**Background**

We clear suspect devices under contract for police forces, ports and event sites, and we build and maintain our own field equipment. Our technicians still walk up to devices that a machine should handle. We need a tracked bomb disposal robot with an arm, a gripper and cameras, driven by an operator at a safe distance. We will build 40 a year.

**Goals**

- Lift 30 kg at 2.3 m from the arm's vertical turning axis.
- Grip objects up to 150 mm wide.
- Drive at 1 m/s on the level, climb a 15° ramp carrying 30 kg, and mount a 150 mm kerb.
- Show the operator the route, the arm and the gripper's finger tips.
- Work for 90 minutes on one charge in mixed use.
- Take commands by radio or, where radio must be silent, over 500 m of our standard 2 mm fibre cable, carried on the robot.

**Constraints**

- Pass a doorway 750 mm wide. Parked, be no longer than 1,550 mm and no higher than 1,800 mm, to suit our vans.
- Weigh no more than 350 kg, the limit of our van ramps.
- Run on 24 V, as our chargers and spares do.
- Never tip itself over while the arm works on ground sloping up to 5°.
- If a stop button on the robot is pressed or the command link is lost, stop and hold the load, with video still running.
- Work in rain and mud, with the electronics protected to IP54.
- Batteries must come out without removing the arm or the tracks.

The maker has a general machine and fabrication shop with welding, coating and electronics assembly. Outside suppliers offer castings, forgings, mouldings, extrusions, gears, printed parts, circuit boards and catalogue components.

## Design

**A 30 kg load far outside a narrow base**

The door sets the width and the load sets most of the rest. At 2.3 m, 30 kg makes 30 × 9.81 × 2.3 = 677 N m about the turning axis. The tracks are 90 mm wide on centres 540 mm apart, and the robot measures 657 mm over the roller screws. Over the side, the load therefore hangs 2.3 − 0.315 = 1.99 m outside the track's edge. Ahead, six rollers at a pitch of 190 mm put the front support 475 mm from the middle. The robot will be strong ahead and weak abeam, and its controller must know which way the arm points.

**A hull that slides on its tracks**

Lifting wants the hull's weight far back. Climbing wants the front of the track to slope forward. A fixed hull gives only one of these. A stern counterweight could replace the movement: shifting about 230 kg by 230 mm equals 230 × 0.23 / 1.1 = 48 kg placed 1.1 m behind the front roller. That would bring an estimated 300 kg robot to the mass limit.

So the hull slides 230 mm along two rails between the roller beams. Sprockets and idlers ride with the hull. Fully forward, the idler stands about 130 mm ahead of the front roller with its centre about 355 mm up, which gives the track a climbing face. Two 5 kN actuators move the hull. Acetal shoes run on stainless strips, with bronze keepers underneath. Gas-spring tensioners with 50 mm of stroke take up the track as its shape changes. Bronze keys in slotted arms carry the idlers' side load, so the springs see only thrust.

**Driving**

The sprocket's pitch radius is 85.5 mm, so 130 rpm gives 1.16 m/s. On a 15° ramp with the load, 330 kg needs 838 N, plus about 160 N if the tracks drag at 5% of the weight. That is 1,000 × 0.0855 / 2 = 43 N m a side, or 47 if the robot itself weighs 335 kg. Each 700 W gear motor gives 48 N m continuously and 150 N m at peak.

The track has 74 inner teeth at 38.4 mm, the pitch of the 14-tooth sprocket. The teeth are 42 mm wide and leave a 24 mm lane on each side for the rollers.

**Reach that folds into a van**

A fixed boom long enough for the reach would make the parked robot about 1.83 m long with the boom level. A telescope with 500 mm of stroke brings it to 1,363 mm. With the arm laid forward, the lower arm gives 639 mm, the extended boom 1,029 and the forearm 640, together 2,308 mm.

The boom is steel S355 square tube, 50 and 40 mm with 3 mm walls. Square tubes carry twist without a key, which round ones would need. At full stroke the load bends the inner tube at the nose bush with 294 N × 1.25 m = 368 N m, or about 100 MPa. The boom's and forearm's own weight comes on top.

**What each arm joint needs**

- **Turret:** 58 N m through 88:17 teeth gives about 285 N m after losses. On an 8° slope the load asks 677 × sin 8° = 94 N m. A crossed roller ring carries the tilting moment, and its bore passes the cable.
- **Shoulder:** the load's 677 N m is two and a half times what the wrist's worm drive gives, so I use a linear actuator. Its worst case is the arm leaned right back, where the lever is only 97 mm. There 30 kg at 1.43 m needs 422 / 0.097 = 4.4 kN. With the arm's own weight I estimate about 6 kN, of 10 kN available.
- **Boom pitch:** two 12 kN actuators on a shortest lever of 36 mm give 2 × 12,000 × 0.036 = 864 N m. The load takes 294 × 1.67 = 491 N m, and the other 373 must cover the boom, the forearm and gentle stops. I expect them to use nearly all of it, so the bottom of the boom's travel is to be tested under full load. With the arm laid forward the lever is about 195 mm, and there is plenty in hand.
- **Telescope:** 2.3 N m on a 5 mm ball screw at 87% gives 2,500 N. I estimate 2,100 N of friction at full reach.
- **Boom roll and forearm pitch:** each has its own worm drive, with the same bought worm and wheel. A 24 N m motor × 35 × 0.32 gives 269 N m. The load takes 294 × 0.64 = 188 N m, and the forearm about 35 more.

**Holding the object**

Two stainless tubes, 35 mm across with 3 mm walls, form the fingers. At 600 N of grip they bend with 155 N m below the clamp, or 70 MPa. A self-locking screw closes them through links. Wide open, the toothed 7075 jaws stand about 170 mm apart at their upper ends. Lifting 30 kg by friction at 0.4 needs 294 / 0.8 = 368 N a side. I estimate 380 N wide open, rising as the jaws close. That is only 3% in hand against dropping a suspect device. The jaw drive must give double, 2 × 368 = 736 N a side at every width. Its screw, thrust bearing, links, pins and fingers have to be worked out again, and whether the boom actuators' small reserve carries any added weight has to be checked. A slip ring lets the gripper roll without end.

**Making forty a year**

Forty a year suits laser-cut sheet, sawn bar, milling and turning. The hull is mostly 5 mm 5052 sheet, TIG welded, and its nose is folded with an 8 mm inside radius. The deck is 10 mm 6061, thick enough to tap for the turret and reel. The sealed boxes are milled from solid 6061, so their pockets have 12 mm corners, which suit a stout cutter and leave metal round the lids' corner screws. Pins and shafts are turned. Only the track earns a mould: 80 a year, cured over aramid cord that fixes its length.

Actuators, gear motors, bearings, worm sets, camera heads and radio are bought, so the depot can replace them as units.

**Power and leads**

Two 12 V, 75 Ah batteries in series give 24 V and 1.8 kWh. In their trays they take 344 mm of the hull's 400 mm inside width. Controller, video and camera heads are fed ahead of the main contactor, and the other drives behind it. A stop or a lost link opens the contactor and the spring brakes close.

The arm's drivers sit in boxes on the arm, so one 12 mm trunk passes the turret instead of a lead for every motor. Coiled leads follow the telescope. The fibre spool holds π/4 × (170² − 70²) × 150 / 2² = 707 m of 2 mm cable when filled to 170 mm.

**Building and servicing it**

The welded hull takes its flank gear, drives and electronics first, then the running gear and tracks. Deck, reel, rack, turret and arm follow, and the batteries go in last through the front. To change them, four screws free the nose. Two more release the clamp, and each battery is unplugged and slides out on its tray. The main fuse and the fuse block lie behind a 12-screw stern cover.

**Check against the brief**

- **30 kg at 2.3 m:** balance met ahead, within 25° and with the hull back, where I estimate tipping at 70 kg. The grip for it is missed, at 380 to 600 N a side where 736 N is needed, and the lift itself is to be tested with the stronger jaw drive. Missed abeam: about 17 kg tips it there, so the limit is 7 kg at 2.3 m and 30 kg at 1.5 m. This is the price of the doorway. A question to the buyer: may the robot turn on its tracks to face a heavy object, or is the full load needed abeam too, which would take outriggers and their weight?
- **150 mm grip:** met, about 170 mm. The jaws swing, so they do not stay parallel. Holding 30 kg wide open is missed until the grip is doubled, and is then to be tested.
- **1 m/s:** met, 1.16. **15° ramp:** to be tested. The 43 to 47 N m a side is close to the continuous 48, and track drag is assumed, though the peak torque is far higher. **150 mm kerb:** to be tested. The rails clear the ground by only 48 mm.
- **Views:** to be tested on the operator's screen. There are two deck cameras, and one at the gripper that is aimed by hand. The right camera clears the mast when panned round, unless it looks steeply up or down, which the controller's software must bar near the mast.
- **90 minutes:** to be tested. With 70% of the charge usable, the mean draw may be 840 W.
- **Radio and 500 m of fibre:** room met, about 700 m if wound evenly. Both links are to be tested.
- **Doorway, length and height:** met, at 657, 1,363 and about 1,610 mm.
- **350 kg:** to be weighed. I estimate 300 kg, but the volumes as drawn add up to about 335 kg, which leaves little in hand.
- **24 V:** met, from two 12 V batteries in series.
- **No tipping on 5°:** to be tested. The controller stops any move that would leave less than 8° in hand, which it works out from the load pin, axis sensors and inclinometer. That software is still to be written, and no robot is released until it has passed a trial with 30 kg on a 5° slope.
- **Stop and hold, with video:** provided for in the circuit, to be tested.
- **Rain and mud:** to be tested with the hull sliding and the tracks turning. The rollers' bearings are sealed, but the slide strips and their shoes lie open to grit, so their wear and the force to move the hull must be measured before release.
- **IP54:** to be tested. The battery bay is vented, and a 70 mm dam would keep only low splashes from the electronics, so a welded 5 mm bulkhead shuts the bay off up to the deck. Its flange passes ahead of the turret's cable bore. The bore's front edge lies at 62 − 30 = 32 mm and the flange's at 18, which leaves 14 mm of the deck's gasket between them, and six screws draw the deck down on it. The trunk rises through the rear of the bore, free to twist, and both battery leads pass through glands. The slewing ring has only the turret's drum to keep spray out, so the test must look there too.
- **Battery change:** met, though four of the screws are reached from under the hull.

Two limits remain for the operator. The telescope may run only while the load twists the boom by less than 90 N m. Boom roll stops at 35° one way, because the wrist motor would meet the boom.

**Open points**

The model below doesn't yet contain these:

- Doubled grip: holds up release.
- Outriggers: only if the buyer needs the full load abeam; the answer is needed before release.

design.py (build123d, millimetres) builds the pieces and their assembly, and ends with product, the parts list, where each made piece names the folder of its shop programs. Part 1 of 6:

FILE: design.py
"""Tracked bomb disposal robot. x is the robot's left, y its rear, z up."""
from collections import defaultdict
from functools import cache
from math import acos, atan2, cos, degrees, dist, hypot, pi, radians, sin, sqrt, tan

from build123d import *


# Running gear
ROLLER_PITCH, ROLLER_Z, ROLLER_D, TREAD_D = 190, 72, 118, 96
ROLLER_YS = [ROLLER_PITCH * (i - 2.5) for i in range(6)]
TRACK_X, TRACK_W, BAND_T, LUG_H, CLEATS = 270, 90, 10, 14, 37
CORD_W, CORD_T = 84, 2
LUG_W = 42  # the lugs stop short of the band's edges, which are the rollers' lanes and draw off the mandrel
IDLER, SPROCKET = (-390, 358), (565, 293)
SPROCKET_R, SPROCKET_TEETH, SPROCKET_W, SPROCKET_X = 85.5, 14, 40, 253
SPROCKET_RING_D, PILLAR_R, PILLAR_L = 180, 70, 23
BEAM_W, BEAM_TOP = 40, 116
RAIL_X, RAIL_T, RAIL_TOP, RAIL_L, STRIP_W, STRIP_T = 198, 12, 108, 940, 30, 6
RAIL_SPACER_YS, TIE_YS, STRIP_SCREW_YS = (-380, 0, 380), (-190, 190), (-440, -270, -90, 90, 270, 440)
RAIL_GAP = TRACK_X - BEAM_W / 2 - RAIL_X - RAIL_T
SHIFT_BASE, SHIFT_EYE, SHIFT_RANGE = (400, 184), (-440, 158), (-220, 10)
LUG_SCREW_YS, LUG_FOOT_T = (-412, -394), 16
TENSION_ANGLE, TENSION_IN, TENSION_OUT = 42, 15, 35  # the hull's shift takes 7 inward and 29 outward
GUIDE_POSTS, GUIDE_KEY_W, GUIDE_ARM_T = ((76, -47), (130, -47)), 22, 8  # the key bears 24 MPa when the track pushes across the rod with 870 N
CARRIER_SCREWS, CARRIER_DOWELS, CARRIER_PAD = ((60, -19), (60, 19)), ((76, -19), (76, 19)), 3
TENSIONER_FEET = [(u, v) for u in (155, 215) for v in (-36, 36)]
WEAR_STRIP_BOLTS = ((195, 92), (250, 92))
ROD_GUARD, ROD_GUARD_LEAN, ROD_GUARD_BOLTS = (-165, 164), 30, ((26, -18), (26, 18))

# Hull
HULL_X, WALL, FLOOR_Z = 205, 5, 125
HULL_FRONT, HULL_SEAM, FLOOR_REAR, HULL_REAR = -335, -200, 510, 635
NOSE_FLAT, NOSE_ANGLE, NOSE_R, NOSE_PLAY = 120, 50, 8, 0.7
RIB_DEPTH, RIB_PLAY, RIB_LEAD, RIB_BEVEL = 24, 1.5, 2, 30
INSIDE_X, INSIDE_Z = HULL_X - WALL, FLOOR_Z + WALL
DECK_Z, DECK_T, DECK_FRONT, DECK_REAR = 385, 10, -390, 700
DECK_SCREWS = [(s * x, y) for s in (-1, 1) for x, y in ((166, -263), *((190, v) for v in (-170, -35, 100, 235, 370, 465, 580)), (126, HULL_REAR - 15), (42, HULL_REAR - 15))]  # 135 apart at most
GASKET_T, GASKET_GAP, RIM_T = 1.5, 1.2, 10  # a flat gasket is squeezed by a fifth
HULL_TOP, NOSE_SCREWS = DECK_Z - DECK_T - GASKET_GAP, [(s * 70, HULL_FRONT + 16) for s in (-1, 1)]
STERN_KNEE = FLOOR_Z + HULL_REAR - FLOOR_REAR  # the stern rises at 45 degrees
STERN_COVER, STERN_OPENING, STERN_FRAME_T = (398, 168), (350, 130), 8
STERN_SCREWS = [(x, s * 75) for x in range(-190, 191, 95) for s in (-1, 1)] + [(-190, 0), (190, 0)]
BEARER_YS, BEARER_T, SHOE_YS = (-190, -20, 130, 400), 10, (-190, 400)
SHOE_SCREWS, TRAY_SCREW_XS, TRAY_SCREW_Y, CHOCK_SCREW_X = ((172, -28), (172, 28)), (45, 115), -30, 181
TRAY_SCREWS = [(s * x, y + TRAY_SCREW_Y) for s in (-1, 1) for x, y in zip(TRAY_SCREW_XS, BEARER_YS[2:])]
KEEPER_Z, KEEPER_T = RAIL_TOP - 0.5, 8
BRACKET_BOLTS = ((445, 325), (415, 270), (470, 258))
HANDLE_X, HANDLE_Z, HANDLE_SCREWS = 62, 318, [(u, v) for u in (-36, 36) for v in (-22, 27)]
SKID_AT, SKID_SCREW_Y, SKID_T = (490, 176), 33, 15
SKID_SCREWS = [(SKID_AT[0] + s * SKID_SCREW_Y, SKID_AT[1]) for s in (-1, 1)]
SIDE_SOCKET, WING_SCREWS = (97, 229), ((-170, 336), (16, 336))
CARTRIDGE_X, CARTRIDGE_L, CARTRIDGE_NOSE, CARTRIDGE_PCD, TRACTION_PCD, DRIVE_KEY_L = 170, 71, 80, 102, 96, 32
DRIVE_KEYS = [(130, 1)] + [(SPROCKET_X + 16.3, side) for side in (1, -1)]  # x and side; the sprocket's two bear 83 MPa at 150 N m
BATTERY, BATTERY_Y, BATTERY_POST_Y, TERMINAL_Y = (168, 260, 206), -105, 42, 100
TERMINAL_H, CABLE_LUG_T, LUG_WASHER_T = 4, 2, 0.7  # wired and booted, a pack passes 3 under the rim
PAD_T, PAD_GAP = 3, 2  # foam, squeezed by a third
SLED_W, SLED_T, SLED_H, SLED_LIP, SLED_PLAY, CHOCK_T = BATTERY[0] + 4, 3, 208, 30, 0.3, 8  # a battery's tray takes a case 4 over size
SLED_ENDS = (-BATTERY[1] / 2 - PAD_GAP - SLED_T, BATTERY[1] / 2 + SLED_T)
SLED_FITTINGS = {"Battery fuse": ((0, 186), ((-38, 0), (38, 0))), "Battery socket": ((-26, 125), ((-14, 0), (14, 0))), "Tray handle": ((32, 90), ((0, -48), (0, 48)))}  # place and screws
GATE_Y, GATE_T, STRAP_T = BATTERY_Y + SLED_ENDS[0] - PAD_GAP, 20, 8
STRAP_Z = INSIDE_Z + BEARER_T + SLED_T + BATTERY[2] + PAD_GAP
GATE_FEET = [(s * 18, GATE_Y - GATE_T / 2) for s in (-1, 1)]
CHARGE_SOCKET = (-50, 330)
TRAY_Z, TRAY_T, BULKHEAD_Y = INSIDE_Z + BEARER_T, 6, 65
BATTERY_GLANDS = [(s * 180, 206) for s in (1, -1)]  # x and z
BULKHEAD_SCREWS = [(s * x, y) for s in (-1, 1) for x, y in ((38, 34), (60, 75), (145, 75))]
BOARD, BOARD_HOLES, BOARD_LIFT = (84, 58), [(u, v) for u in (-37, 37) for v in (-24, 24)], 6
BOARD_PORTS = {"in": (-35, 0), "signals": (35, 0), "a": (0, 22), "b": (0, -22), "brake a": (35, 15), "brake b": (35, -15), "lamp": (-36, 14)}
TRAY_BOARDS, STOP_BOARD = ((-112, 125), (112, 125)), (0, 180)
MODULES = {"Traction driver": (0, 380, 150, 100, 45), "Controller": (-88, 269, 110, 110, 40), "Converter": (88, 285, 90, 60, 28),
           "Contactor": (112, 205, 56, 56, 62), "Main fuse": (55, 468, 70, 30, 30), "Fuse block": (-55, 468, 70, 50, 34)}  # x, y, length, width, height; the fuses lie just inside the stern cover
FUSED_WAYS, FUSED_WAY_PITCH, FUSED_ROW_Y = ("shift", "trunk", "logic", "reel", "charger"), 11, -17  # the fuse block's outlets: 20, 50, 15, 5 and 20 A
GUARD_RAILS, GUARD_X, GUARD_FEET = ((-277, 1), (340, -1)), 175, (42, 64)
GUARD_H = 71
STOP_BUTTON, ISOLATOR, DECK_SOCKETS = (-70, 400), (10, 400), ((-75, 465), (70, 465), (85, 400))
ISOLATOR_SCREWS = ((0, -27), (0, 27))

# Turret
TURRET_Y, TURRET_D, TURRET_TOP, TURRET_T, CABLE_BORE = 62, 380, 472, 12, 60
HUB_PILOT, UNIT_PILOT, GEAR_PILOT_H, SLEW_BACKLASH = 80, 50, 3, 0.15  # H7 pilots hold the mesh within 0.15 of the 0.41 that its backlash allows
SLEW_OUTER_PCD, SLEW_INNER_PCD, SLEW_Z, SLEW_H = 187, 112, DECK_Z + 5, 25
SLEW_MODULE, SLEW_TEETH, PINION_TEETH, SLEW_FACE = 2.5, 88, 17, 20
PINION_R, DRIVE_ANGLE, SENSOR_ANGLE = SLEW_MODULE * (SLEW_TEETH + PINION_TEETH) / 2, 168, -12
DRUM_PCD, DRUM_CLOCK = 368, 10.5
TURRET_MOTOR_L = 160  # from its output
SOCKET_HOUSING = (86, -124)
FOOT_T, FOOT_BOLTS = 10, [(s * x, y) for s in (-1, 1) for x, y in ((70, 72), (70, -72), (42, -112))]
CHEEK_X, CHEEK_T, CHEEK_R, CHEEK_SCREW_Y, CHEEK_TIE_Y, CHEEK_TIE_Z = 42, 15, 82, 66, 58, 585
SHOULDER_Z, SHOULDER_BASE, CHEEK_SEAM_Z, CHEEK_HOLE_Z = 700, (-138, 513), 554, 748

# Lower arm: y across it to the rear, z along it
ARM_LEAN, ARM_X, ARM_T, ARM_BACK = 6, 40, 10, -12
BOOM_PIVOT, HEAD_SHAFT, SHOULDER_EYE = (112, 648), (-92, 612), (-58, 600)
LOWER_BOX_Z, UPPER_BOX_Z, WEB_ENDS, FRONT_WEB = 177, 386, (24, 530), (-44, -38)
PIVOT_D, EYE_D, EYE_W, BOOM_ACTUATOR_X = 25, 16, 20, 86

# Boom: y along it to the rear, from its pivot
BOOM_RISE, BOOM_H, CRADLE_W, CRADLE_TOP, TAIL_SHAFT = 3, 86, 56, 35, (389, -10)
BOOM_RANGE, BOOM_STOP, CRADLE_R = (-80, 5), 6, 26  # the actuators' stroke ends at 5.2, and their dead centre lies at 20.5
OUTER_TUBE, INNER_TUBE, TUBE_WALL, STROKE = 50, 40, 3, 500
OUTER_ENDS, INNER_ENDS = (-409, 400), (-440, 335)
CLAMP_YS, CLAMP_SCREW_X, CLAMP_LEVER_X, SADDLE_SCREW_X, COLLAR_Y = (80, 270), -40, 45, 19, -128
BUSH_SIZE, BUSH_SCREW_Y, TAIL_SCREW_Y, TUBE_PLAY = 60, -396, 387, 0.5  # precision tubes to EN 10305-5, their seams scarfed
TAIL_Y, TAIL_END, TAIL_D, CAN_D, CAN_ENDS = 445, 505, 110, 90, (200, 402)
TAIL_MODULE, TAIL_TEETH, NUT_SCREW_PITCH = 1.5, 64, 25
CAN_X, CAN_SPIGOT = -TAIL_MODULE * TAIL_TEETH, CAN_D - 5.6

# Nose and wrist
NOSE_X, ROLL_WHEEL_Y, WRIST_Y, NECK_ENDS, NECK_D, NECK_PCD = 100, -251, -535, (-430, -290), 66, 57
NECK_PILOT, NECK_PLATE_T, ROOT_PILOT = 5, 15, 16  # each end of the neck sits in an H7 recess
BRACKET_Y, ROLL_PLATE_Y = NECK_ENDS[0] + NECK_PILOT, NECK_ENDS[1] - NECK_PILOT
WORM_MODULE, WHEEL_TEETH, WORM_D, WHEEL_FACE = 3, 35, 35, 28
WHEEL_D = WORM_MODULE * (WHEEL_TEETH + 3)
WORM_Z, WORM_LEAD = (WORM_MODULE * WHEEL_TEETH + WORM_D) / 2, pi * WORM_MODULE
WORM_HALF, WORM_THREAD_HALF, WORM_BOX_X, WORM_CAP_PITCH = 52, 22, 29, 46
WORM_BOX_SCREWS, ROOT_SCREWS = ((-12, 34), (14, 34), (40, 34)), ((70, -24), (70, 0), (70, 24))
ROLL_BOX_SCREWS, ROLL_TOP_SCREWS, ROLL_DOWELS = ((-40, 34), (40, 34)), ((-28, 91), (28, 91)), ((-27, 34), (27, 34))
SQUARE, WHEEL_KEY_L, WORM_SHIM = 17, 40, 0.5  # two keys bear 97 MPa under the rated load
WORM_KEY_L, WORM_KEY_Z, ROLL_BRAKE_L = 40, 24, 30  # a motor's key bears 74 MPa at 24 N m

# Forearm and gripper: z runs back up to the wrist
FOREARM_LEAN, FOREARM_W, YOKE_X, YOKE_T = 12, 72, 40, 10
SQUARE_CLOCK = FOREARM_LEAN + BOOM_RISE  # the wrist shaft's squares against its key
FOREARM_ENDS, YOKE_SCREWS = (-121, -226), [(y, z) for y in (-20, 20) for z in (-140, -195)]
WRIST_RING_Z, WRIST_OUTER_PCD, WRIST_INNER_PCD = -237, 83, 45
SLIP_RING_Z, SLIP_RING_D, SLIP_RING_L, SLIP_RING_PCD = WRIST_RING_Z + 4, 33, 40, 44
PALM_Z, PALM_H, PALM_X, PALM_Y, PALM_T, JAW_PLATE_Z, JAW_PLATE_T = -261, 16, 32, 29, 6, -374, 15
PALM_BORE, HUB_FLANGE_T, HUB_END, HUB_KEY_Z, HUB_KEY_L = 36, 5, -299, -284, 16
PALM_SCREWS = ((-25, -269), (25, -269), (-7, -380), (7, -380))
FINGER_X, FINGER_D, FINGER_PIVOT, FINGER_PIN_Z, FINGER_ENDS = 70, 35, (32, -355), -283, (-322, -660)
LINK_L, NUT_PIN_X, KNUCKLE_BOLT, FINGER_WALL = 66, 18, (32, -358), 3
THRUST_H, JAW_SET_ZS, DOWEL_PRESS = 4, (9.5, 17), 0.02
JAW_NUT_Z = FINGER_PIN_Z - sqrt(LINK_L ** 2 - (FINGER_X - NUT_PIN_X) ** 2)
JAW_RANGE = (-6.5, 12.1)
NUT_SHOE_ZS, NUT_SHOE_W = (-27, 9), 12  # each link's line of thrust meets the screw's axis between these
JAW_FACE, JAW_W, JAW_ENDS, JAW_TOOTH_PITCH, JAW_TOOTH_H, JAW_SCREW_Z = 23.5, 44, (-6, 46), 5, 1.5, 30
CAMERA_POSTS, CAMERA_PLATE_Y = ((0, -291), (17, -342)), -64
GRIP_CAMERA, GRIP_LAMP, GRIP_CAMERA_TURN = (-32, -252), (68, -290), 42
SWIVEL, SWIVEL_R = 50, 18  # the camera looks at the finger tips at 47, and the lamp at 31

# Rear deck
PEDESTALS, PEDESTAL_X, PEDESTAL_Z, PEDESTAL_POST_Y = {"right": (-1, 580), "left": (1, 450)}, 180, 465, 50
TILT_H, PLATFORM_H, CAMERA_DIP = 63, 66, 28
REEL, REEL_D, REEL_ENDS, REEL_HANDLE, REEL_TIES = (625, 510), 230, (-95, 90), (30, 130), ((-88, -52), (88, -52), (0, 102))
REEL_FEET, SHROUD_SLOT, SHROUD_SLOT_R, SHROUD_TURN = (-60, 20), (160, 44), 8, -42
RACK_BOLTS, RACK_Z = [(x, 682) for x in (-186, -142, 142, 186)], DECK_Z - DECK_T
MAST_POST, WHIP_POST, GUIDE_STAND, MAST_AT = (-247, 722), (195, 785), (-130, 792), (-220, 739)  # the mast stands outside the right camera's sweep
TOW_EYE, RACK_KNOB = (224, 760), (0, RACK_BOLTS[0][1])
POST, MAST_POST_H, SHORT_POST_H, RADIO_AT = 35, 315, 275, (30, 752)
WIND_AT, WIND_STROKE, WIND_EYE_H, WIND_SCREWS = (sum(REEL_ENDS) / 2, 766), 150, 40, ((-25, 23), (85, 23))
FUNNEL_OFFSET, FUNNEL_ARM_T = 24, 6  # the funnel's throat opens beside its stalk

# Sealed boxes: length, width, depth
BOX_WALL, LID_T, LID_POST_R = 6, 4, 5
LOWER_BOX, UPPER_BOX, PEDESTAL_BOX = (120, 170, 78), (84, 236, 50), (165, 120, 86)
NOSE_BOX, MOTOR_BOX, RADIO_BOX = (116, 82, 40), (130, 108, 88), (170, 190, 48)
LID_SPANS = {LOWER_BOX: (2, 3), UPPER_BOX: (2, 4), PEDESTAL_BOX: (3, 2), NOSE_BOX: (2, 2), MOTOR_BOX: (3, 2), RADIO_BOX: (3, 3)}  # between a lid's screws, along and across
BREAKER, BREAKER_TAB = (12, 22, 30), 10

# Standard parts
PITCH = {3: 0.5, 4: 0.7, 5: 0.8, 6: 1, 8: 1.25, 10: 1.5, 12: 1.75, 16: 1.5, 20: 1.5}
CLEAR = {3: 3.4, 4: 4.5, 5: 5.5, 6: 6.6, 8: 9, 10: 11, 12: 13.5}
CAP_HEAD = {3: (5.5, 2.5), 4: (7, 3), 5: (8.5, 4), 6: (10, 5), 8: (13, 6), 10: (16, 8), 12: (18, 10)}
LOCK_NUT = {5: (8, 4.7, 6.2), 8: (13, 6.8, 9.2), 10: (16, 8.4, 11.4)}
BEARINGS = {"6004": (20, 42, 12, 27), "6005": (25, 47, 12, 32), "7204": (20, 47, 14, 28.6), "3201": (12, 32, 15.9, 17.2), "3305": (25, 62, 25.4, 34.3)}  # all sealed, 2RS, clearance C3
ANGULAR = {"7204": ("single", 8, (78, 32)), "3201": ("double", 5.6, (40, 18)), "3305": ("double", 20.4, (245, 105))}  # rows, static kN, grams of the rings
CYLINDRICAL = {"NU1005": (13.2, (58, 25))}  # static kN, grams of the rings; open, and packed with the worm's grease
BEARINGS["NU1005"] = BEARINGS["6005"]
SEAT = {size: ring[1] - 0.02 for size, ring in BEARINGS.items()}  # N7
FLOATING_SEAT, FLOAT, SEAT_LEAD = BEARINGS["6004"][1] + 0.01, 0.3, 0.6  # H7; the room behind a floating ring; a seat's chamfer

# 42CrMo4 is bought quenched and tempered, at 30 HRC.
AL, AL_SHEET, STEEL, ALLOY, STAINLESS = "aluminium 6061-T6", "aluminium 5052-H32", "structural steel S355", "alloy steel 42CrMo4", "stainless steel 304"
PIN_STEEL, BRONZE, ACETAL = "stainless steel 303", "phosphor bronze", "acetal (POM)"
SCREW_STEEL = "alloy steel, class 10.9"  # zinc flake; every screw goes in with a medium thread locker, which also seals its hole
BLACK, GREY, NAVY, OLIVE, PALE = "#1b1c1f paint", "#34363a paint", "#171a27 paint", "#59603f paint", "#cfccc0 paint"
BRIGHT, RUBBER = "stainless steel", "black rubber"

X, Y, Z, ORIGIN = Vector(1, 0, 0), Vector(0, 1, 0), Vector(0, 0, 1), (0, 0, 0)
CUT = Mode.SUBTRACT
PIECES, MAKERS = {}, {}


def made(name, material, finish, **more):
    """Enters the piece that the function below builds in the list of made pieces."""
    def enter(make):
        PIECES[name], MAKERS[name] = {"folder": make.__name__[5:], "material": material, "finish": finish, **more}, make
        return make
    return enter


def bought(name, sold_as, material, finish, grams=None, **more):
    """Enters the piece that the function below builds in the list of bought pieces."""
    def enter(make):
        PIECES[name], MAKERS[name] = {"bought": sold_as, "material": material, "finish": finish, **({"grams": grams} if grams else {}), **more}, make
        return make
    return enter


def threads(points, way, m, length, male=False):
    return [{"male": male, "d": m, "pitch": PITCH.get(m, 1), "from": list(p), "to": list(Vector(p) + way * length)} for p in points]


# Patterns and frames
def circle_of(d, count, z=0, start=0):
    return [(d / 2 * cos(radians(start + 360 * i / count)), d / 2 * sin(radians(start + 360 * i / count)), z) for i in range(count)]


def corners(length, width, z=0):
    return [(u * length / 2, v * width / 2, z) for u in (-1, 1) for v in (-1, 1)]


def at_x(x, points):
    return [(x, p[0], p[1]) for p in points]


def at_y(y, points):
    return [(p[0], y, p[1]) for p in points]


def at_z(z, points):
    return [(p[0], p[1], z) for p in points]


def moved(points, by, angle=0):
    """Plane points, turned about the origin and then shifted."""
    c, s = cos(radians(angle)), sin(radians(angle))
    return [(by[0] + p[0] * c - p[1] * s, by[1] + p[0] * s + p[1] * c) for p in points]


def on(at, z, x=None):
    """The place whose z axis points along z."""
    return Location(Plane(origin=at, z_dir=z, x_dir=x if x is not None else Y if abs(Vector(z).X) > 0.9 else X))


def across(y):
    """The x-z plane at y; it extrudes toward the front."""
    return Plane.XZ.offset(-y)


# Sketch features
def tangents(circles):
    """The straight runs of a band laid anticlockwise round circles (x, y, r); a negative r is passed on its other side."""
    runs = []
    for (x0, y0, r0), (x1, y1, r1) in zip(circles, circles[1:] + circles[:1]):
        a = atan2(y1 - y0, x1 - x0) - acos((r0 - r1) / hypot(x1 - x0, y1 - y0))
        runs.append((Vector(x0 + r0 * cos(a), y0 + r0 * sin(a)), Vector(x1 + r1 * cos(a), y1 + r1 * sin(a))))
    return runs


def band(circles):
    runs, edges = tangents(circles), []
    for (a, b), (c, _) in zip(runs, runs[1:] + runs[:1]):
        edges.append(Edge.make_line(a, b))
        if (c - b).length > 1e-6:
            edges.append(Edge.make_tangent_arc(b, b - a, c))
    return edges


def lobes(*circles, mode=Mode.ADD):
    add(Face(Wire(band(list(circles)))), mode=mode)


def outline(*points, mode=Mode.ADD):
    """An anticlockwise polygon; a third number rounds that corner."""
    face = Face(Wire.make_polygon([p[:2] for p in points]))
    for x, y, r in (p for p in points if len(p) > 2):
        face = face.fillet_2d(r, [face.vertices().sort_by_distance((x, y, 0))[0]])
    add(face, mode=mode)


def both_sides(*points):
    """The points of a right half, from below upward, with their mirror images."""
    return [*points, *((-p[0], *p[1:]) for p in reversed(points))]


def gear_face(module, teeth, backlash, addendum=1):
    """Involute teeth of 20 degrees, one of them on +x."""
    r = module * teeth / 2
    base, root, tip = r * cos(radians(20)), r - 1.23 * module, r + addendum * module
    involute = lambda radius: tan(acos(base / radius)) - acos(base / radius)
    half = lambda radius: (pi * module / 2 - backlash) / (2 * r) + involute(r) - involute(max(radius, base))
    foot, edges = max(base, root), []
    for i in range(teeth):
        spot = lambda radius, side, k=i: Vector(radius, 0).rotate(Axis.Z, degrees(2 * pi * k / teeth + side * half(radius)))
        for side in (-1, 1):
            edges.append(Edge.make_three_point_arc(spot(foot, side), spot((foot + tip) / 2, side), spot(tip, side)))
            if foot > root:
                edges.append(Edge.make_line(spot(root, side), spot(foot, side)))
        edges += [Edge.make_line(spot(tip, -1), spot(tip, 1)), Edge.make_line(spot(root, 1), spot(root, -1, i + 1))]
    return Face(Wire(edges))


# Solid features
def block(xs, ys, zs, r=0, along=Axis.Z, mode=Mode.ADD):
    """A box between limits; r rounds its edges along one axis."""
    solid = Solid.make_box(*(abs(b - a) for a, b in (xs, ys, zs)), Plane((min(xs), min(ys), min(zs))))
    add(solid.fillet(r, solid.edges().filter_by(along)) if r else solid, mode=mode)


def mid(size, centre=0):
    return centre - size / 2, centre + size / 2


def rod(at, way, d, length, mode=Mode.ADD):
    add(Solid.make_cylinder(d / 2, length, Plane(origin=at, z_dir=way)), mode=mode)


def turned(*profile, lead=0.5, place=Location(), mode=Mode.ADD):
    """Revolves (diameter, z) points, listed anticlockwise; square outer corners get a lead-in chamfer."""
    ring, points = [Vector(d / 2, 0, z) for d, z in profile], []
    for a, b, c in zip(ring[-1:] + ring[:-1], ring, ring[1:] + ring[:1]):
        u, v = b - a, c - b
        square = lead and b.X > 0 and abs(u.dot(v)) < 1e-6 and u.cross(v).Y < 0 and min(u.length, v.length) > 2.5 * lead
        points += [b - u.normalized() * lead, b + v.normalized() * lead] if square else [b]
    add(Solid.revolve(Face(Wire.make_polygon(points)), 360, Axis.Z).moved(place), mode=mode)


def sleeve(bore, d, z0, z1, **more):
    turned((bore, z0), (d, z0), (d, z1), (bore, z1), **more)


def stepped(z, *steps, bore=0, **more):
    """A shaft that starts at z; each step is (diameter, the z at which it ends)."""
    starts = [z, *(end for _, end in steps)]
    turned((bore, z), *(p for (d, end), start in zip(steps, starts) for p in ((d, start), (d, end))), (bore, starts[-1]), **more)


def drilled(points, way, d, depth, tap=0, sink=0, ream=False):
    """Holes from these points. A tapped one has its thread's diameter, and its core hole runs two pitches deeper."""
    tools = []
    for p in points:
        mouth = Plane(origin=p, z_dir=way)
        tools.append(Solid.make_cylinder((tap or d) / 2, depth, mouth))
        if tap:
            tools.append(Solid.make_cylinder(d / 2, depth + 2 * PITCH[tap], mouth))
        if sink:
            tools.append(Solid.make_cone(sink / 2, d / 4, (sink - d / 2) / 2, mouth))
    add(tools, mode=CUT)


def tapped(points, way, m, depth):
    drilled(points, way, round(m - PITCH[m] + 0.01, 1), depth, tap=m)


def clear(points, way, m, depth):
    drilled(points, way, CLEAR[m], depth)


def sunk(points, way, m, depth):
    drilled(points, way, CLEAR[m], depth, sink=2.24 * m)  # ISO 10642


def reamed(points, way, d, depth):
    drilled(points, way, d, depth, ream=True)


def broached(xs, ys, zs):
    """A keyway or a square through a bore."""
    block(xs, ys, zs, mode=CUT)


def bearing_seat(at, way, d, depth):
    """A bored seat with a lead-in chamfer."""
    turned((0, 0), (d + 2 * SEAT_LEAD, 0), (d, SEAT_LEAD), (d, depth), (0, depth), lead=0, place=on(at, way), mode=CUT)


def axle_seats(at, way):
    """The seats of two 6004 bearings: the one on this side is pressed in, the other floats."""
    at, half = Vector(at), BEAM_W / 2
    rod(at - way * half, way, 36, BEAM_W, CUT)
    bearing_seat(at + way * half, -way, SEAT["6004"], 12)
    bearing_seat(at - way * half, way, FLOATING_SEAT, 12 + FLOAT)


def key_seat(d, z, length, side=1):
    """The seat of a square-ended 8 x 7 key to DIN 6885, on +x or -x."""
    with BuildSketch(Plane.YZ.offset(side * (d / 2 - 4))) as seat:
        with Locations((0, z)):
            SlotCenterToCenter(length, 8, rotation=90)
    extrude(seat.sketch, 5, dir=X * side, mode=CUT)


def bend_allowance(angle, radius, t):
    return radians(angle) * (radius + 0.43 * t)


def folded(flat, t, radius, bends):
    """Folds a flat blank upward; bends are (x of the bend line, angle), listed outward from x = 0."""
    def strip(x0, x1):
        return Solid.extrude(flat, Z * t) & Solid.make_box(abs(x1 - x0), 4000, t, Plane((min(x0, x1), -2000, 0)))

    parts = []
    for side in (-1, 1):
        place, start = Location(), 0
        for x, angle in (b for b in bends if b[0] * side > 0):
            length = bend_allowance(angle, radius, t)
            edge = x - side * length / 2
            leg = strip(start, edge).solids()[0]
            hinge = Axis((edge, 0, t + radius), Y * -side)
            parts += [leg.moved(place), Solid.revolve(leg.faces().sort_by(Axis.X)[-(side > 0)], angle, hinge).moved(place)]
            place = place * Pos(hinge.position) * Rot(0, -side * angle, 0) * Pos(-hinge.position - X * side * length)
            start = edge + side * length
        parts.append(strip(start, side * 2000).solids()[0].moved(place))
    add(parts)


def lid_screws(size, z=0):
    """The four in the corners, then those between them."""
    length, width, (along, over) = size[0] - 2 * BOX_WALL, size[1] - 2 * BOX_WALL, LID_SPANS[size]
    between = [(length * (i / along - 0.5), s * width / 2, z) for s in (-1, 1) for i in range(1, along)]
    return corners(length, width, z) + between + [(s * length / 2, width * (i / over - 0.5), z) for s in (-1, 1) for i in range(1, over)]


def box_room(size, z):
    """The inside of a box, between the posts of its lid's screws."""
    length, width, _ = size
    with BuildSketch(Plane.XY.offset(z)) as room:
        Rectangle(length - 2 * BOX_WALL, width - 2 * BOX_WALL)
        for post in lid_screws(size)[4:]:
            with Locations(post):
                Circle(LID_POST_R, mode=CUT)
        fillet([v for v in room.vertices() if max(abs(v.X) - length / 2, abs(v.Y) - width / 2) > -BOX_WALL - 0.01], 12)
    return room.sketch


def tub(size, fixings=(), boards=()):
    """A box milled from the solid, open at +z, with holes for its boards (x, y, turn)."""
    length, width, depth = size
    block(mid(length), mid(width), (0, depth), 4)
    extrude(box_room(size, BOX_WALL), depth, mode=CUT)
    tapped(lid_screws(size, depth), -Z, 4, 10)
    if fixings:
        sunk(at_z(BOX_WALL, fixings), -Z, 5, BOX_WALL)
    for x, y, turn in boards:
        tapped(at_z(0, moved(BOARD_HOLES, (x, y), turn)), Z, 3, BOX_WALL)


def lid(size):
    block(mid(size[0]), mid(size[1]), (0, LID_T), 4)
    clear(lid_screws(size, LID_T), -Z, 4, LID_T)


def lid_gasket(size):
    with BuildPart() as gasket:
        block(mid(size[0]), mid(size[1]), (0, GASKET_T), 4)
        extrude(box_room(size, 0), GASKET_T, mode=CUT)
        clear(lid_screws(size, GASKET_T), -Z, 4, GASKET_T)
    return gasket.part


# Standard parts
@cache
def make_screw(standard, m, length):
    head, key = CAP_HEAD[m]
    with BuildPart() as screw:
        if standard == "ISO4762":
            top = m
            stepped(-length, (m, 0), (head, top), lead=m / 12)
        elif standard == "ISO7380":
            head, top, key = min(1.9 * m, 1.75 * max(m, 5.4)), 0.55 * m, 0.8 * key
            turned((0, -length), (m, -length), (m, 0), (head, 0), (head, 0.15 * top), (0.9 * head, 0.4 * top), (0.45 * head, top), (0, top), lead=0)
        else:
            top, key = 0, 0.8 * key
            turned((0, -length), (m, -length), (m, -0.62 * m), (2.24 * m, 0), (0, 0), lead=0)
        with BuildSketch(Plane.XY.offset(top)):
            RegularPolygon(key / 2, 6, major_radius=False)
        extrude(amount=-0.45 * m, mode=CUT)
    return screw.part


def make_set_screw(m, length):
    with BuildPart() as screw:
        stepped(-length, (m, 0))
        with BuildSketch():
            RegularPolygon(m / 4, 6, major_radius=False)
        extrude(amount=-0.4 * m, mode=CUT)
    return screw.part


def lock_nut(m):
    flats, height, overall = LOCK_NUT[m]
    with BuildPart() as nut:
        with BuildSketch():
            RegularPolygon(flats / 2, 6, major_radius=False)
        extrude(amount=height)
        rod(ORIGIN, Z, 0.93 * flats, overall)
        rod(ORIGIN, Z, m, overall, CUT)
    return nut.part


@bought("Lock nut M5", "ISO7040 M5", "steel", "zinc steel")
def make_lock_nut_m5():
    return lock_nut(5)


@bought("Lock nut M8", "ISO7040 M8", "steel", "zinc steel")
def make_lock_nut_m8():
    return lock_nut(8)


@bought("Lock nut M10", "ISO7040 M10", "steel", "zinc steel")
def make_lock_nut_m10():
    return lock_nut(10)


def make_bearing_ring(size, inner):
    bore, outside, width, race = BEARINGS[size]
    with BuildPart() as ring:
        sleeve(*((bore, race) if inner else (race + 0.1, outside)), 0, width, lead=0.3)
        turned((race - 1, 0.36 * width), (race + width / 5 + 0.15 * (not inner), width / 2), (race - 1, 0.64 * width), lead=0, mode=Mode.ADD if inner else CUT)
    return ring.part


def parallel_key(length):
    with BuildPart() as key:
        with BuildSketch(Plane.YZ.offset(PIVOT_D / 2 - 4)):
            Rectangle(8, length - 0.1)
        extrude(amount=7)
    return key.part


@bought("Key", f"parallel key DIN 6885 B 8x7x{DRIVE_KEY_L}", "steel C45", "steel")
def make_key():
    return parallel_key(DRIVE_KEY_L)


@bought("Wheel key", f"parallel key DIN 6885 B 8x7x{WHEEL_KEY_L}", "steel C45", "steel")
def make_wheel_key():
    return parallel_key(WHEEL_KEY_L)


def motor_key(length):
    """It lies in a shaft of 12."""
    with BuildPart() as key:
        with BuildSketch(Plane.YZ.offset(3.5)):
            SlotOverall(length - 0.1, 4, rotation=90)
        extrude(amount=4)
    return key.part


def motor_key_seat(z, length, side=1):
    with BuildSketch(Plane.YZ.offset(side * 3.5)) as seat:
        with Locations((0, z)):
            SlotOverall(length, 4, rotation=90)
    extrude(seat.sketch, 3, dir=X * side, mode=CUT)


@bought("Worm key", f"parallel key DIN 6885 A 4x4x{WORM_KEY_L}", "steel C45", "steel")
def make_worm_key():
    return motor_key(WORM_KEY_L)


@bought("Hub key", f"parallel key DIN 6885 A 4x4x{HUB_KEY_L}", "steel C45", "steel")
def make_hub_key():
    return motor_key(HUB_KEY_L)


# Sealed, keyed circular connectors: what they carry, panel thread, coupling thread, coupling nut
CONNECTORS = {"": ("M16, 4 poles of 16 A and 4 of 5 A", 16, 18, 25), "power": ("M23 hybrid, 4 poles of 28 A and 8 of 5 A", 20, 23, 27),
              "hybrid": ("M23 hybrid, 4 poles of 20 A and 12 of 5 A", 20, 23, 27),
              "signal": ("M23, 19 poles of 8 A", 20, 23, 27), "coax": ("type N, coaxial, 50 ohm", 16, 16, 21), "fibre": ("ODC, single-mode optical contacts", 16, 14, 21)}
SOCKET_THREAD = {kind: sizes[1] for kind, sizes in CONNECTORS.items()}


def connector_part(kind, part, grams):
    """Enters a socket, plug or cap of this kind in the list of bought pieces."""
    carries, panel, coupling, _ = CONNECTORS[kind]
    fixed = part == "socket"
    cut = threads([(0, 0, 5)], Z, coupling, 9, fixed) + (threads([ORIGIN], -Z, panel, 6, True) if fixed else [])
    return bought(f"{kind} {part}".strip().capitalize(), f"sealed circular {'panel socket' if fixed else part + ' with coupling nut'}, keyed, {carries}",
                  "aluminium", "#6b6a4e paint" if fixed else "#4b4c3c paint", grams, threads=cut)


def panel_socket(kind):
    _, panel, coupling, _ = CONNECTORS[kind]
    with BuildPart() as socket:
        stepped(-6, (panel, 2))
        stepped(2, (coupling, 14))
        with BuildSketch():
            RegularPolygon(panel / 4 + 7, 6, major_radius=False)
        extrude(amount=4)
    return socket.part


def cable_plug(kind, elbow=False):
    _, _, coupling, nut = CONNECTORS[kind]
    with BuildPart() as plug:
        turned((0, 14), (coupling, 14), (coupling, 5), (nut, 5), (nut, 19), (nut - 5, 19), (nut - 5, 24), (nut - 3, 24), (nut - 3, 29), (17, 29), (17, 32), (0, 32))
        if elbow:
            with BuildSketch(Plane.XY.offset(32)):
                Circle(7.5)
            revolve(axis=Axis((9, 0, 32), Y), revolution_arc=90)
            turned((0, 0), (15, 0), (11, 15), (0, 15), place=on((9, 0, 41), X))
        else:
            turned((0, 32), (17, 32), (11, 50), (0, 50))
    return plug.part


@connector_part("", "socket", 22)
def make_socket():
    return panel_socket("")


@connector_part("", "plug", 45)
def make_plug():
    return cable_plug("")


@connector_part("", "elbow plug", 50)
def make_elbow_plug():
    return cable_plug("", elbow=True)


@connector_part("power", "socket", 40)
def make_power_socket():
    return panel_socket("power")


@connector_part("power", "plug", 75)
def make_power_plug():
    return cable_plug("power")


@connector_part("power", "elbow plug", 85)
def make_power_elbow_plug():
    return cable_plug("power", elbow=True)


@connector_part("hybrid", "socket", 40)
def make_hybrid_socket():
    return panel_socket("hybrid")


@connector_part("hybrid", "elbow plug", 85)
def make_hybrid_elbow_plug():
    return cable_plug("hybrid", elbow=True)


@connector_part("signal", "socket", 35)
def make_signal_socket():
    return panel_socket("signal")


@connector_part("signal", "plug", 65)
def make_signal_plug():
    return cable_plug("signal")


@connector_part("signal", "elbow plug", 75)
def make_signal_elbow_plug():
    return cable_plug("signal", elbow=True)


@connector_part("coax", "socket", 25)
def make_coax_socket():
    return panel_socket("coax")


@connector_part("coax", "elbow plug", 45)
def make_coax_elbow_plug():
    return cable_plug("coax", elbow=True)


@connector_part("fibre", "socket", 25)
def make_fibre_socket():
    return panel_socket("fibre")


@connector_part("fibre", "elbow plug", 40)
def make_fibre_elbow_plug():
    return cable_plug("fibre", elbow=True)


@connector_part("", "dust cap", 14)
def make_dust_cap():
    _, _, coupling, nut = CONNECTORS[""]
    with BuildPart() as cap:
        turned((0, 14), (coupling, 14), (coupling, 5), (nut, 5), (nut, 18), (7, 18), (7, 21), (0, 21))
    return cap.part


@bought("Breaker", "push-to-reset thermal circuit breaker 28 V 20 A, M10 neck, 6.3 mm tabs, fitted from behind", "plastic", "black plastic", 18, threads=threads([ORIGIN], Z, 10, 5, True))
def make_breaker():  # its leads end in flag receptacles
    with BuildPart() as breaker:
        block(mid(BREAKER[0]), mid(BREAKER[1]), (-LID_T - BREAKER[2], -LID_T), 2)
        for s in (-1, 1):
            block(mid(0.8), mid(6.3, s * 6), (-LID_T - BREAKER[2] - BREAKER_TAB, -LID_T - BREAKER[2]))
        stepped(-LID_T, (10, 5), (6, 10))
    return breaker.part


@bought("Breaker boot", "sealing cap nut M10 with rubber hood, for a breaker's button", "brass", "#c0281e plastic", 4, threads=threads([ORIGIN], Z, 10, 5.5))
def make_breaker_boot():
    with BuildPart() as boot:
        with BuildSketch():
            RegularPolygon(7, 6, major_radius=False)
        extrude(amount=4)
        stepped(4, (13, 12), lead=1)
        stepped(0, (10, 5.5), (6.4, 10.4), lead=0, mode=CUT)
    return boot.part


@made("End washer", PIN_STEEL, BRIGHT)
def make_end_washer():
    with BuildPart() as washer:
        sleeve(8.5, 32, 0, 3)
    return washer.part


@made("Pillar", PIN_STEEL, BRIGHT)
def make_pillar():
    with BuildPart() as pillar:
        sleeve(CLEAR[5], 11, 0, PILLAR_L, lead=0.3)
    return pillar.part


@made("Pivot bush", BRONZE, "bronze")
def make_pivot_bush():
    with BuildPart() as bush:
        stepped(-10, (32.05, 0), (40, 1.8), bore=PIVOT_D + 0.07, lead=0.3)  # the bore closes by 0.03 as it is pressed in
    return bush.part


@made("Seal sleeve", PIN_STEEL, BRIGHT)
def make_seal_sleeve():
    with BuildPart() as ring:
        sleeve(PIVOT_D + 0.05, 30, 0, 12)
    return ring.part


# Linear actuators: the base pin lies along x, and the rod points along z
# closed length, stroke, end of the tube, end of the gear case, the side on which the motor stands, and its distance from the tube
# The shoulder's motor stands a little ahead of its tube, and passes the cheek when the arm leans back
ACTUATORS = {"Shift": (620, 231, 480, 140, 90, 68), "Shoulder": (492, 318, 470, 92, 190, 80), "Boom": (405.5, 186, 365, 88, 90, 68)}


def actuator_housing(kind):
    _, stroke, tube, case, motor_angle, centres = ACTUATORS[kind]
    motor = Vector(centres, 0).rotate(Axis.Z, motor_angle)
    with BuildPart() as housing:
        with BuildSketch(Plane.XY.offset(26)):
            with Locations(motor / 2):
                RectangleRounded(centres + 68, 68, 24, rotation=motor_angle)
        extrude(amount=case - 26)
        with BuildSketch(Plane.XY.offset(26)):  # flange between the halves of the gear case
            Rectangle(8, 76, rotation=motor_angle)
        extrude(amount=case - 26)
        stepped(case, (48, tube), lead=1.5)
        stepped(case, (64, case + 62), (66, case + 92), (30, case + 97), lead=1.5, place=Pos(motor))
        stepped(14, (52, 26), lead=1.5, place=Pos(motor))  # brake cover
        with BuildSketch(Plane.YZ):
            lobes((0, 0, 15), (15, 26, 0), (-15, 26, 0))
            Circle(EYE_D / 2 + 0.05, mode=CUT)
        extrude(amount=EYE_W / 2, both=True)
        turned((0, 110), (36, 110), (36, 120 + stroke), (30.1, 120 + stroke), (30.1, tube), (0, tube), lead=0, mode=CUT)
    return housing.part


def actuator_rod(closed, eye_width=EYE_W):
    with BuildPart() as ram:
        stepped(110 - closed, (35.9, 120 - closed), (30, -21), lead=0)
        block(mid(EYE_W), mid(22), (-21, 0))
        rod(-X * eye_width / 2, X, 30, eye_width)
        rod(-X * eye_width / 2, X, EYE_D + 0.1, eye_width, CUT)
    return ram.part


def actuator_name(kind, rating):
    return f"electric linear actuator 24 V, {rating}, stroke {ACTUATORS[kind][1]}, with brake, end switches and potentiometer"


SHIFT_UNIT = actuator_name("Shift", "150 W, 5000 N, 20 mm/s")
SHOULDER_UNIT = actuator_name("Shoulder", "200 W, 10000 N, 14 mm/s")
BOOM_UNIT = actuator_name("Boom", "200 W, 12000 N, 12 mm/s")


@bought("Shift actuator", SHIFT_UNIT, "aluminium", BLACK, 5200)
def make_shift_actuator():
    return actuator_housing("Shift")


@bought("Shift actuator rod", SHIFT_UNIT, STAINLESS, "chrome", 1300)
def make_shift_actuator_rod():
    return actuator_rod(ACTUATORS["Shift"][0])


@bought("Shoulder actuator", SHOULDER_UNIT, "aluminium", BLACK, 5200)
def make_shoulder_actuator():
    return actuator_housing("Shoulder")


@bought("Shoulder actuator rod", SHOULDER_UNIT, STAINLESS, "chrome", 1200)
def make_shoulder_actuator_rod():
    return actuator_rod(ACTUATORS["Shoulder"][0], 2 * (ARM_X - ARM_T) - 0.6)


@bought("Boom actuator", BOOM_UNIT, "aluminium", BLACK, 4300)
def make_boom_actuator():
    return actuator_housing("Boom")


@bought("Boom actuator rod", BOOM_UNIT, STAINLESS, "chrome", 900)
def make_boom_actuator_rod():
    return actuator_rod(ACTUATORS["Boom"][0])

# Running gear
def track_wheels(out=0):
    """The circles of the track's cord line."""
    r = TREAD_D / 2 + BAND_T / 2 + out
    return [(*SPROCKET, SPROCKET_R + out), (*IDLER, r), (ROLLER_YS[0], ROLLER_Z, r), (ROLLER_YS[-1], ROLLER_Z, r)]


def drive_lug(grow=0):
    """A lug on the cord line; +y is inward."""
    return Face(Wire(band([(-12 - grow, 2, 0), (12 + grow, 2, 0), (0, BAND_T / 2 + LUG_H - 6, 6 + grow)])))


SPROCKET_CLOCK = degrees(atan2(*reversed(list(tangents(track_wheels())[0][0] - Vector(SPROCKET))[:2])))


def track_cord():
    """Two plies of aramid cord, wound under tension over the track's inner rubber; they set its length and pitch"""
    with BuildPart() as cord:
        with BuildSketch():
            lobes(*track_wheels(CORD_T / 2))
            lobes(*track_wheels(-CORD_T / 2), mode=CUT)
        extrude(amount=CORD_W / 2, both=True)
    return cord.part


@made("Track", "rubber NR", "#2b2b2c rubber")
def make_track():  # rubber and the cord that is cured into it are drawn as one solid
    cord = Wire(band(track_wheels()))
    stations = [Location(cord @ (i / CLEATS / 2), degrees(atan2((way := cord % (i / CLEATS / 2)).Y, way.X))) for i in range(2 * CLEATS)]
    cleat = Face(Wire(band([(17, 0, 0), (-17, 0, 0), (0, 9 - BAND_T / 2 - LUG_H, 9)])))
    with BuildPart() as track:
        with BuildSketch():
            lobes(*track_wheels(BAND_T / 2))
            lobes(*track_wheels(-BAND_T / 2), mode=CUT)
            add([cleat.moved(p) for p in stations[::2]])
        extrude(amount=TRACK_W / 2, both=True)
        with BuildSketch():
            add([drive_lug().moved(p) for p in stations])
        extrude(amount=LUG_W / 2, both=True)
    return track.part


@made("Roller beam", AL, GREY)
def make_roller_beam():
    front, rear, half = ROLLER_YS[0], ROLLER_YS[-1], BEAM_W / 2
    with BuildPart() as beam:
        with BuildSketch(Plane.YZ):
            lobes((front, ROLLER_Z, 29), (rear, ROLLER_Z, 29), (rear - 45, BEAM_TOP - 10, 10), (front + 14, BEAM_TOP - 10, 10))
        extrude(amount=half, both=True)
        for y in ROLLER_YS:
            axle_seats((0, y, ROLLER_Z), X)
        tapped([(half, y, ROLLER_Z + 4) for y in RAIL_SPACER_YS], -X, 12, BEAM_W)
        tapped([(0, y, BEAM_TOP) for y in LUG_SCREW_YS], -Z, 8, 16)
    return beam.part


@made("Roller", AL, "#3d3f42 paint")
def make_roller():
    with BuildPart() as roller:
        turned((20, 0), (26, 0), (26, 2), (TREAD_D, 2), (TREAD_D, 26), (ROLLER_D, 26), (ROLLER_D, 32), (ROLLER_D - 4, 34), (34, 34), (34, 31), (20, 31))
        for p in circle_of(80, 5, 34, 36):
            rod(p, -Z, 14, 1, CUT)
    return roller.part


@made("Axle", PIN_STEEL, BRIGHT)
def make_axle():
    end = BEAM_W / 2 + 30.6
    with BuildPart() as axle:
        stepped(-end, (19.98, -20), (20.01, -8), (25, 8), (20.01, 20), (19.98, end))
        for s in (-1, 1):
            tapped([(0, 0, s * end)], Z * -s, 8, 16)
    return axle.part


@made("Slide rail", AL, BLACK)
def make_slide_rail():
    with BuildPart() as rail:
        block(mid(RAIL_T), mid(RAIL_L), (RAIL_TOP - 60, RAIL_TOP))
        clear([(RAIL_T / 2, y, ROLLER_Z + 4) for y in RAIL_SPACER_YS], -X, 12, RAIL_T)
        clear([(RAIL_T / 2, y, ROLLER_Z - 4) for y in TIE_YS], -X, 12, RAIL_T)
        tapped([(0, y, RAIL_TOP) for y in STRIP_SCREW_YS], -Z, 6, 16)
    return rail.part


@made("Slide strip", STAINLESS, BRIGHT)
def make_slide_strip():
    with BuildPart() as strip:
        block((8 - STRIP_W, 8), mid(RAIL_L), (0, STRIP_T))
        sunk([(0, y, STRIP_T) for y in STRIP_SCREW_YS], -Z, 6, STRIP_T)
    return strip.part


@made("Rail spacer", AL, BLACK)
def make_rail_spacer():
    with BuildPart() as spacer:
        sleeve(CLEAR[12], 44, 0, RAIL_GAP)
    return spacer.part


def tie_bar(d, length, m, depth):
    with BuildPart() as bar:
        rod((-length / 2, 0, 0), X, d, length)
        for s in (-1, 1):
            tapped([(s * length / 2, 0, 0)], X * -s, m, depth)
    return bar.part


@made("Cross tie", AL, BLACK)
def make_cross_tie():
    return tie_bar(30, 2 * RAIL_X, 12, 27)


@made("Rod lug", AL, BLACK)
def make_rod_lug():
    y, z = SHIFT_EYE
    with BuildPart() as lug:
        with BuildSketch(Plane.YZ):
            outline((-18, BEAM_TOP - z), (56, BEAM_TOP - z), (56, BEAM_TOP - z + LUG_FOOT_T), (18, BEAM_TOP - z + LUG_FOOT_T), (18, 18, 17), (-18, 18, 17))
        extrude(amount=BEAM_W / 2, both=True)
        block(mid(EYE_W + 0.6), mid(40), (-19, 20), mode=CUT)
        reamed([(BEAM_W / 2, 0, 0)], -X, EYE_D, BEAM_W)
        clear([(0, v - y, BEAM_TOP - z + LUG_FOOT_T) for v in LUG_SCREW_YS], -Z, 8, LUG_FOOT_T)
    return lug.part


def plain_pin(d, length):
    with BuildPart() as pin:
        stepped(-length / 2, (d - 0.03, length / 2))
        for s in (-1, 1):
            tapped([(0, 0, s * length / 2)], Z * -s, 8, 15)
    return pin.part


@made("Lug pin", ALLOY, "zinc steel")
def make_lug_pin():
    return plain_pin(EYE_D, BEAM_W)


def tensioner_points(points):
    return moved(points, IDLER, -TENSION_ANGLE)


GUARD_BOLT_POINTS = moved(ROD_GUARD_BOLTS, ROD_GUARD, ROD_GUARD_LEAN)
TENSIONER_BOLTS = tensioner_points(WEAR_STRIP_BOLTS) + GUARD_BOLT_POINTS


def tensioner_plate(side):
    with BuildPart() as plate:
        with BuildSketch(Plane.YZ):
            outline((-116, 146, 5), (-116, 264, 10), (-231, 368, 10), (-322, 368, 10), (-322, 295, 20), (-372, 295, 12), (-392, 270, 12), (-340, 212, 15), (-225, 146, 10))
        extrude(amount=8)
        clear(at_x(8, TENSIONER_BOLTS), -X, 8, 8)
        sunk(at_x(4 - 4 * side, tensioner_points(GUIDE_POSTS)), X * side, 8, 8)  # the hull's nose slides past these heads
        tapped(at_x(8, tensioner_points(TENSIONER_FEET)), -X, 6, 8)
    return plate.part


@made("Left tensioner plate", STEEL, "#5a584f paint")
def make_left_tensioner_plate():
    return tensioner_plate(1)


@made("Right tensioner plate", STEEL, "#5a584f paint")
def make_right_tensioner_plate():
    return tensioner_plate(-1)


@made("Wear strip", STAINLESS, "#b9b4a2 paint")
def make_wear_strip():
    v = WEAR_STRIP_BOLTS[0][1]
    with BuildPart() as strip:
        block((0, 8), (108, 268), mid(40, v), 10, Axis.X)
        block((0, 8), (124, 176), mid(11, v), 5.4, Axis.X, CUT)
        clear(at_x(8, WEAR_STRIP_BOLTS), -X, 8, 8)
    return strip.part


ROD_GUARD_T = 4
ROD_GUARD_FOLD = dict(t=ROD_GUARD_T, radius=6, bends=[(TRACK_X - HULL_X - 8 - ROD_GUARD_T - 6 + bend_allowance(90, 6, ROD_GUARD_T) / 2, 90)])


def rod_guard_flat():
    bend = ROD_GUARD_FOLD["bends"][0][0] + bend_allowance(90, 6, ROD_GUARD_T) / 2
    with BuildSketch() as flat:
        lobes((0, 0, 33), (bend + 24, -29, 4), (bend + 24, 29, 4))
        SlotOverall(54, 40, rotation=90, mode=CUT)
    return flat.face()


@made("Rod guard", "mild steel S235", BLACK)
def make_rod_guard():
    with BuildPart() as guard:
        folded(rod_guard_flat(), **ROD_GUARD_FOLD)
        clear([(TRACK_X - HULL_X - 8, v, u) for u, v in ROD_GUARD_BOLTS], -X, 8, ROD_GUARD_T)
    return guard.part


# Reversing at peak torque, the track pushes the idler back with 2860 N; the check valve holds that, and yields to the hull's shift.
# Its bleed lets the track fall back to the spring's 1800 N within seconds.
TENSIONER_UNIT = f"gas spring track tensioner, foot mounted, 1800 N, oil-locked inward by a check valve with relief at 3600 N and a bleed of 0.5 mm/s, stroke {TENSION_IN + TENSION_OUT}"


@bought("Tensioner", TENSIONER_UNIT, "steel", BLACK, 1300)
def make_tensioner():
    foot = HULL_X + 8 - TRACK_X
    with BuildPart() as cylinder:
        stepped(135, (52, 232), lead=2, place=on(ORIGIN, X))
        block((146, 224), mid(30), (foot, -18))
        block((146, 224), mid(90), (foot, foot + 9), 8)
        turned((0, 135), (20.1, 135), (20.1, 165), (40, 165), (40, 175 + TENSION_OUT + TENSION_IN), (0, 175 + TENSION_OUT + TENSION_IN), lead=0, place=on(ORIGIN, X), mode=CUT)
        clear(at_z(foot, TENSIONER_FEET), Z, 6, 9)
    return cylinder.part


@bought("Tensioner rod", TENSIONER_UNIT, "steel", "chrome", 350, threads=threads([(85, 0, 0)], -X, 12, 18, True))
def make_tensioner_rod():
    with BuildPart() as ram:
        stepped(67, (12, 85), (20, 165 + TENSION_OUT), (39.9, 175 + TENSION_OUT), lead=0, place=on(ORIGIN, X))
    return ram.part


@made("Idler carrier", AL, "#a09a84 paint")
def make_idler_carrier():
    half = BEAM_W / 2
    with BuildPart() as carrier:
        with BuildSketch():
            lobes((0, 0, 29), (81, -25, 4), (81, 25, 4))
        extrude(amount=half, both=True)
        block((52, 85), mid(58), (0, half + CARRIER_PAD), 4)  # it holds the slotted arm clear of the track's lugs
        axle_seats(ORIGIN, Z)
        tapped([(85, 0, 0)], -X, 12, 21)
        tapped(at_z(half + CARRIER_PAD, CARRIER_SCREWS), -Z, 8, 20)
        reamed(at_z(half + CARRIER_PAD, CARRIER_DOWELS), -Z, 8.02, 13)
    return carrier.part


GUIDE_SLOT = [(u + travel, v, GUIDE_KEY_W / 2 + 0.05) for (u, v), travel in zip(GUIDE_POSTS, (-TENSION_IN - 0.5, TENSION_OUT + 0.5))]


@made("Slotted arm", STEEL, BLACK)
def make_slotted_arm(stock=0):
    (front, v, _), (rear, _, _) = GUIDE_SLOT
    with BuildPart() as arm:
        with BuildSketch(Plane.YZ):
            lobes((front, v, 23), (front + 35, v - 2, 25), (rear, v - 2, 25))
            outline((51, v), (85, v), (85, 29, 6), (51, 29, 6))
            lobes(*((x, y, r - stock) for x, y, r in GUIDE_SLOT), mode=CUT)
        extrude(amount=GUIDE_ARM_T)
        clear(at_x(GUIDE_ARM_T, CARRIER_SCREWS), -X, 8, GUIDE_ARM_T)
        reamed(at_x(GUIDE_ARM_T, CARRIER_DOWELS), -X, 8 - DOWEL_PRESS, GUIDE_ARM_T)
    return arm.part


GUIDE_POST_L = TRACK_X + BEAM_W / 2 + CARRIER_PAD - HULL_X - 8
GUIDE_BLOCK_H, GUIDE_KEY_T = 40, GUIDE_ARM_T + 0.4
GUIDE_TIP = GUIDE_POST_L + GUIDE_ARM_T + 0.2


@made("Guide post", PIN_STEEL, BRIGHT)
def make_guide_post():
    with BuildPart() as post:
        stepped(0.3, (19.98, GUIDE_BLOCK_H), (28, GUIDE_TIP - GUIDE_KEY_T), (15.98, GUIDE_TIP - 0.2))
        tapped([(0, 0, GUIDE_TIP - 0.2)], -Z, 8, 16)
        tapped([(0, 0, 0.3)], Z, 8, 16)
    return post.part


def over_guide_posts(width, height, bore):
    with BuildPart() as link:
        with BuildSketch():
            SlotCenterToCenter(dist(*GUIDE_POSTS), width)
        extrude(amount=height)
        reamed([(u, 0, height) for u in mid(dist(*GUIDE_POSTS))], -Z, bore, height)
    return link.part


@made("Guide block", AL, BLACK)
def make_guide_block():  # the foot of both posts
    return over_guide_posts(30, GUIDE_BLOCK_H, 20)


@made("Guide key", BRONZE, "bronze")
def make_guide_key():  # it takes the idler's side load and its moment, and leaves the gas spring only thrust
    return over_guide_posts(GUIDE_KEY_W, GUIDE_KEY_T, 16)


SPROCKET_PILLARS = circle_of(2 * PILLAR_R, SPROCKET_TEETH // 2, SPROCKET_W, 180 / SPROCKET_TEETH)
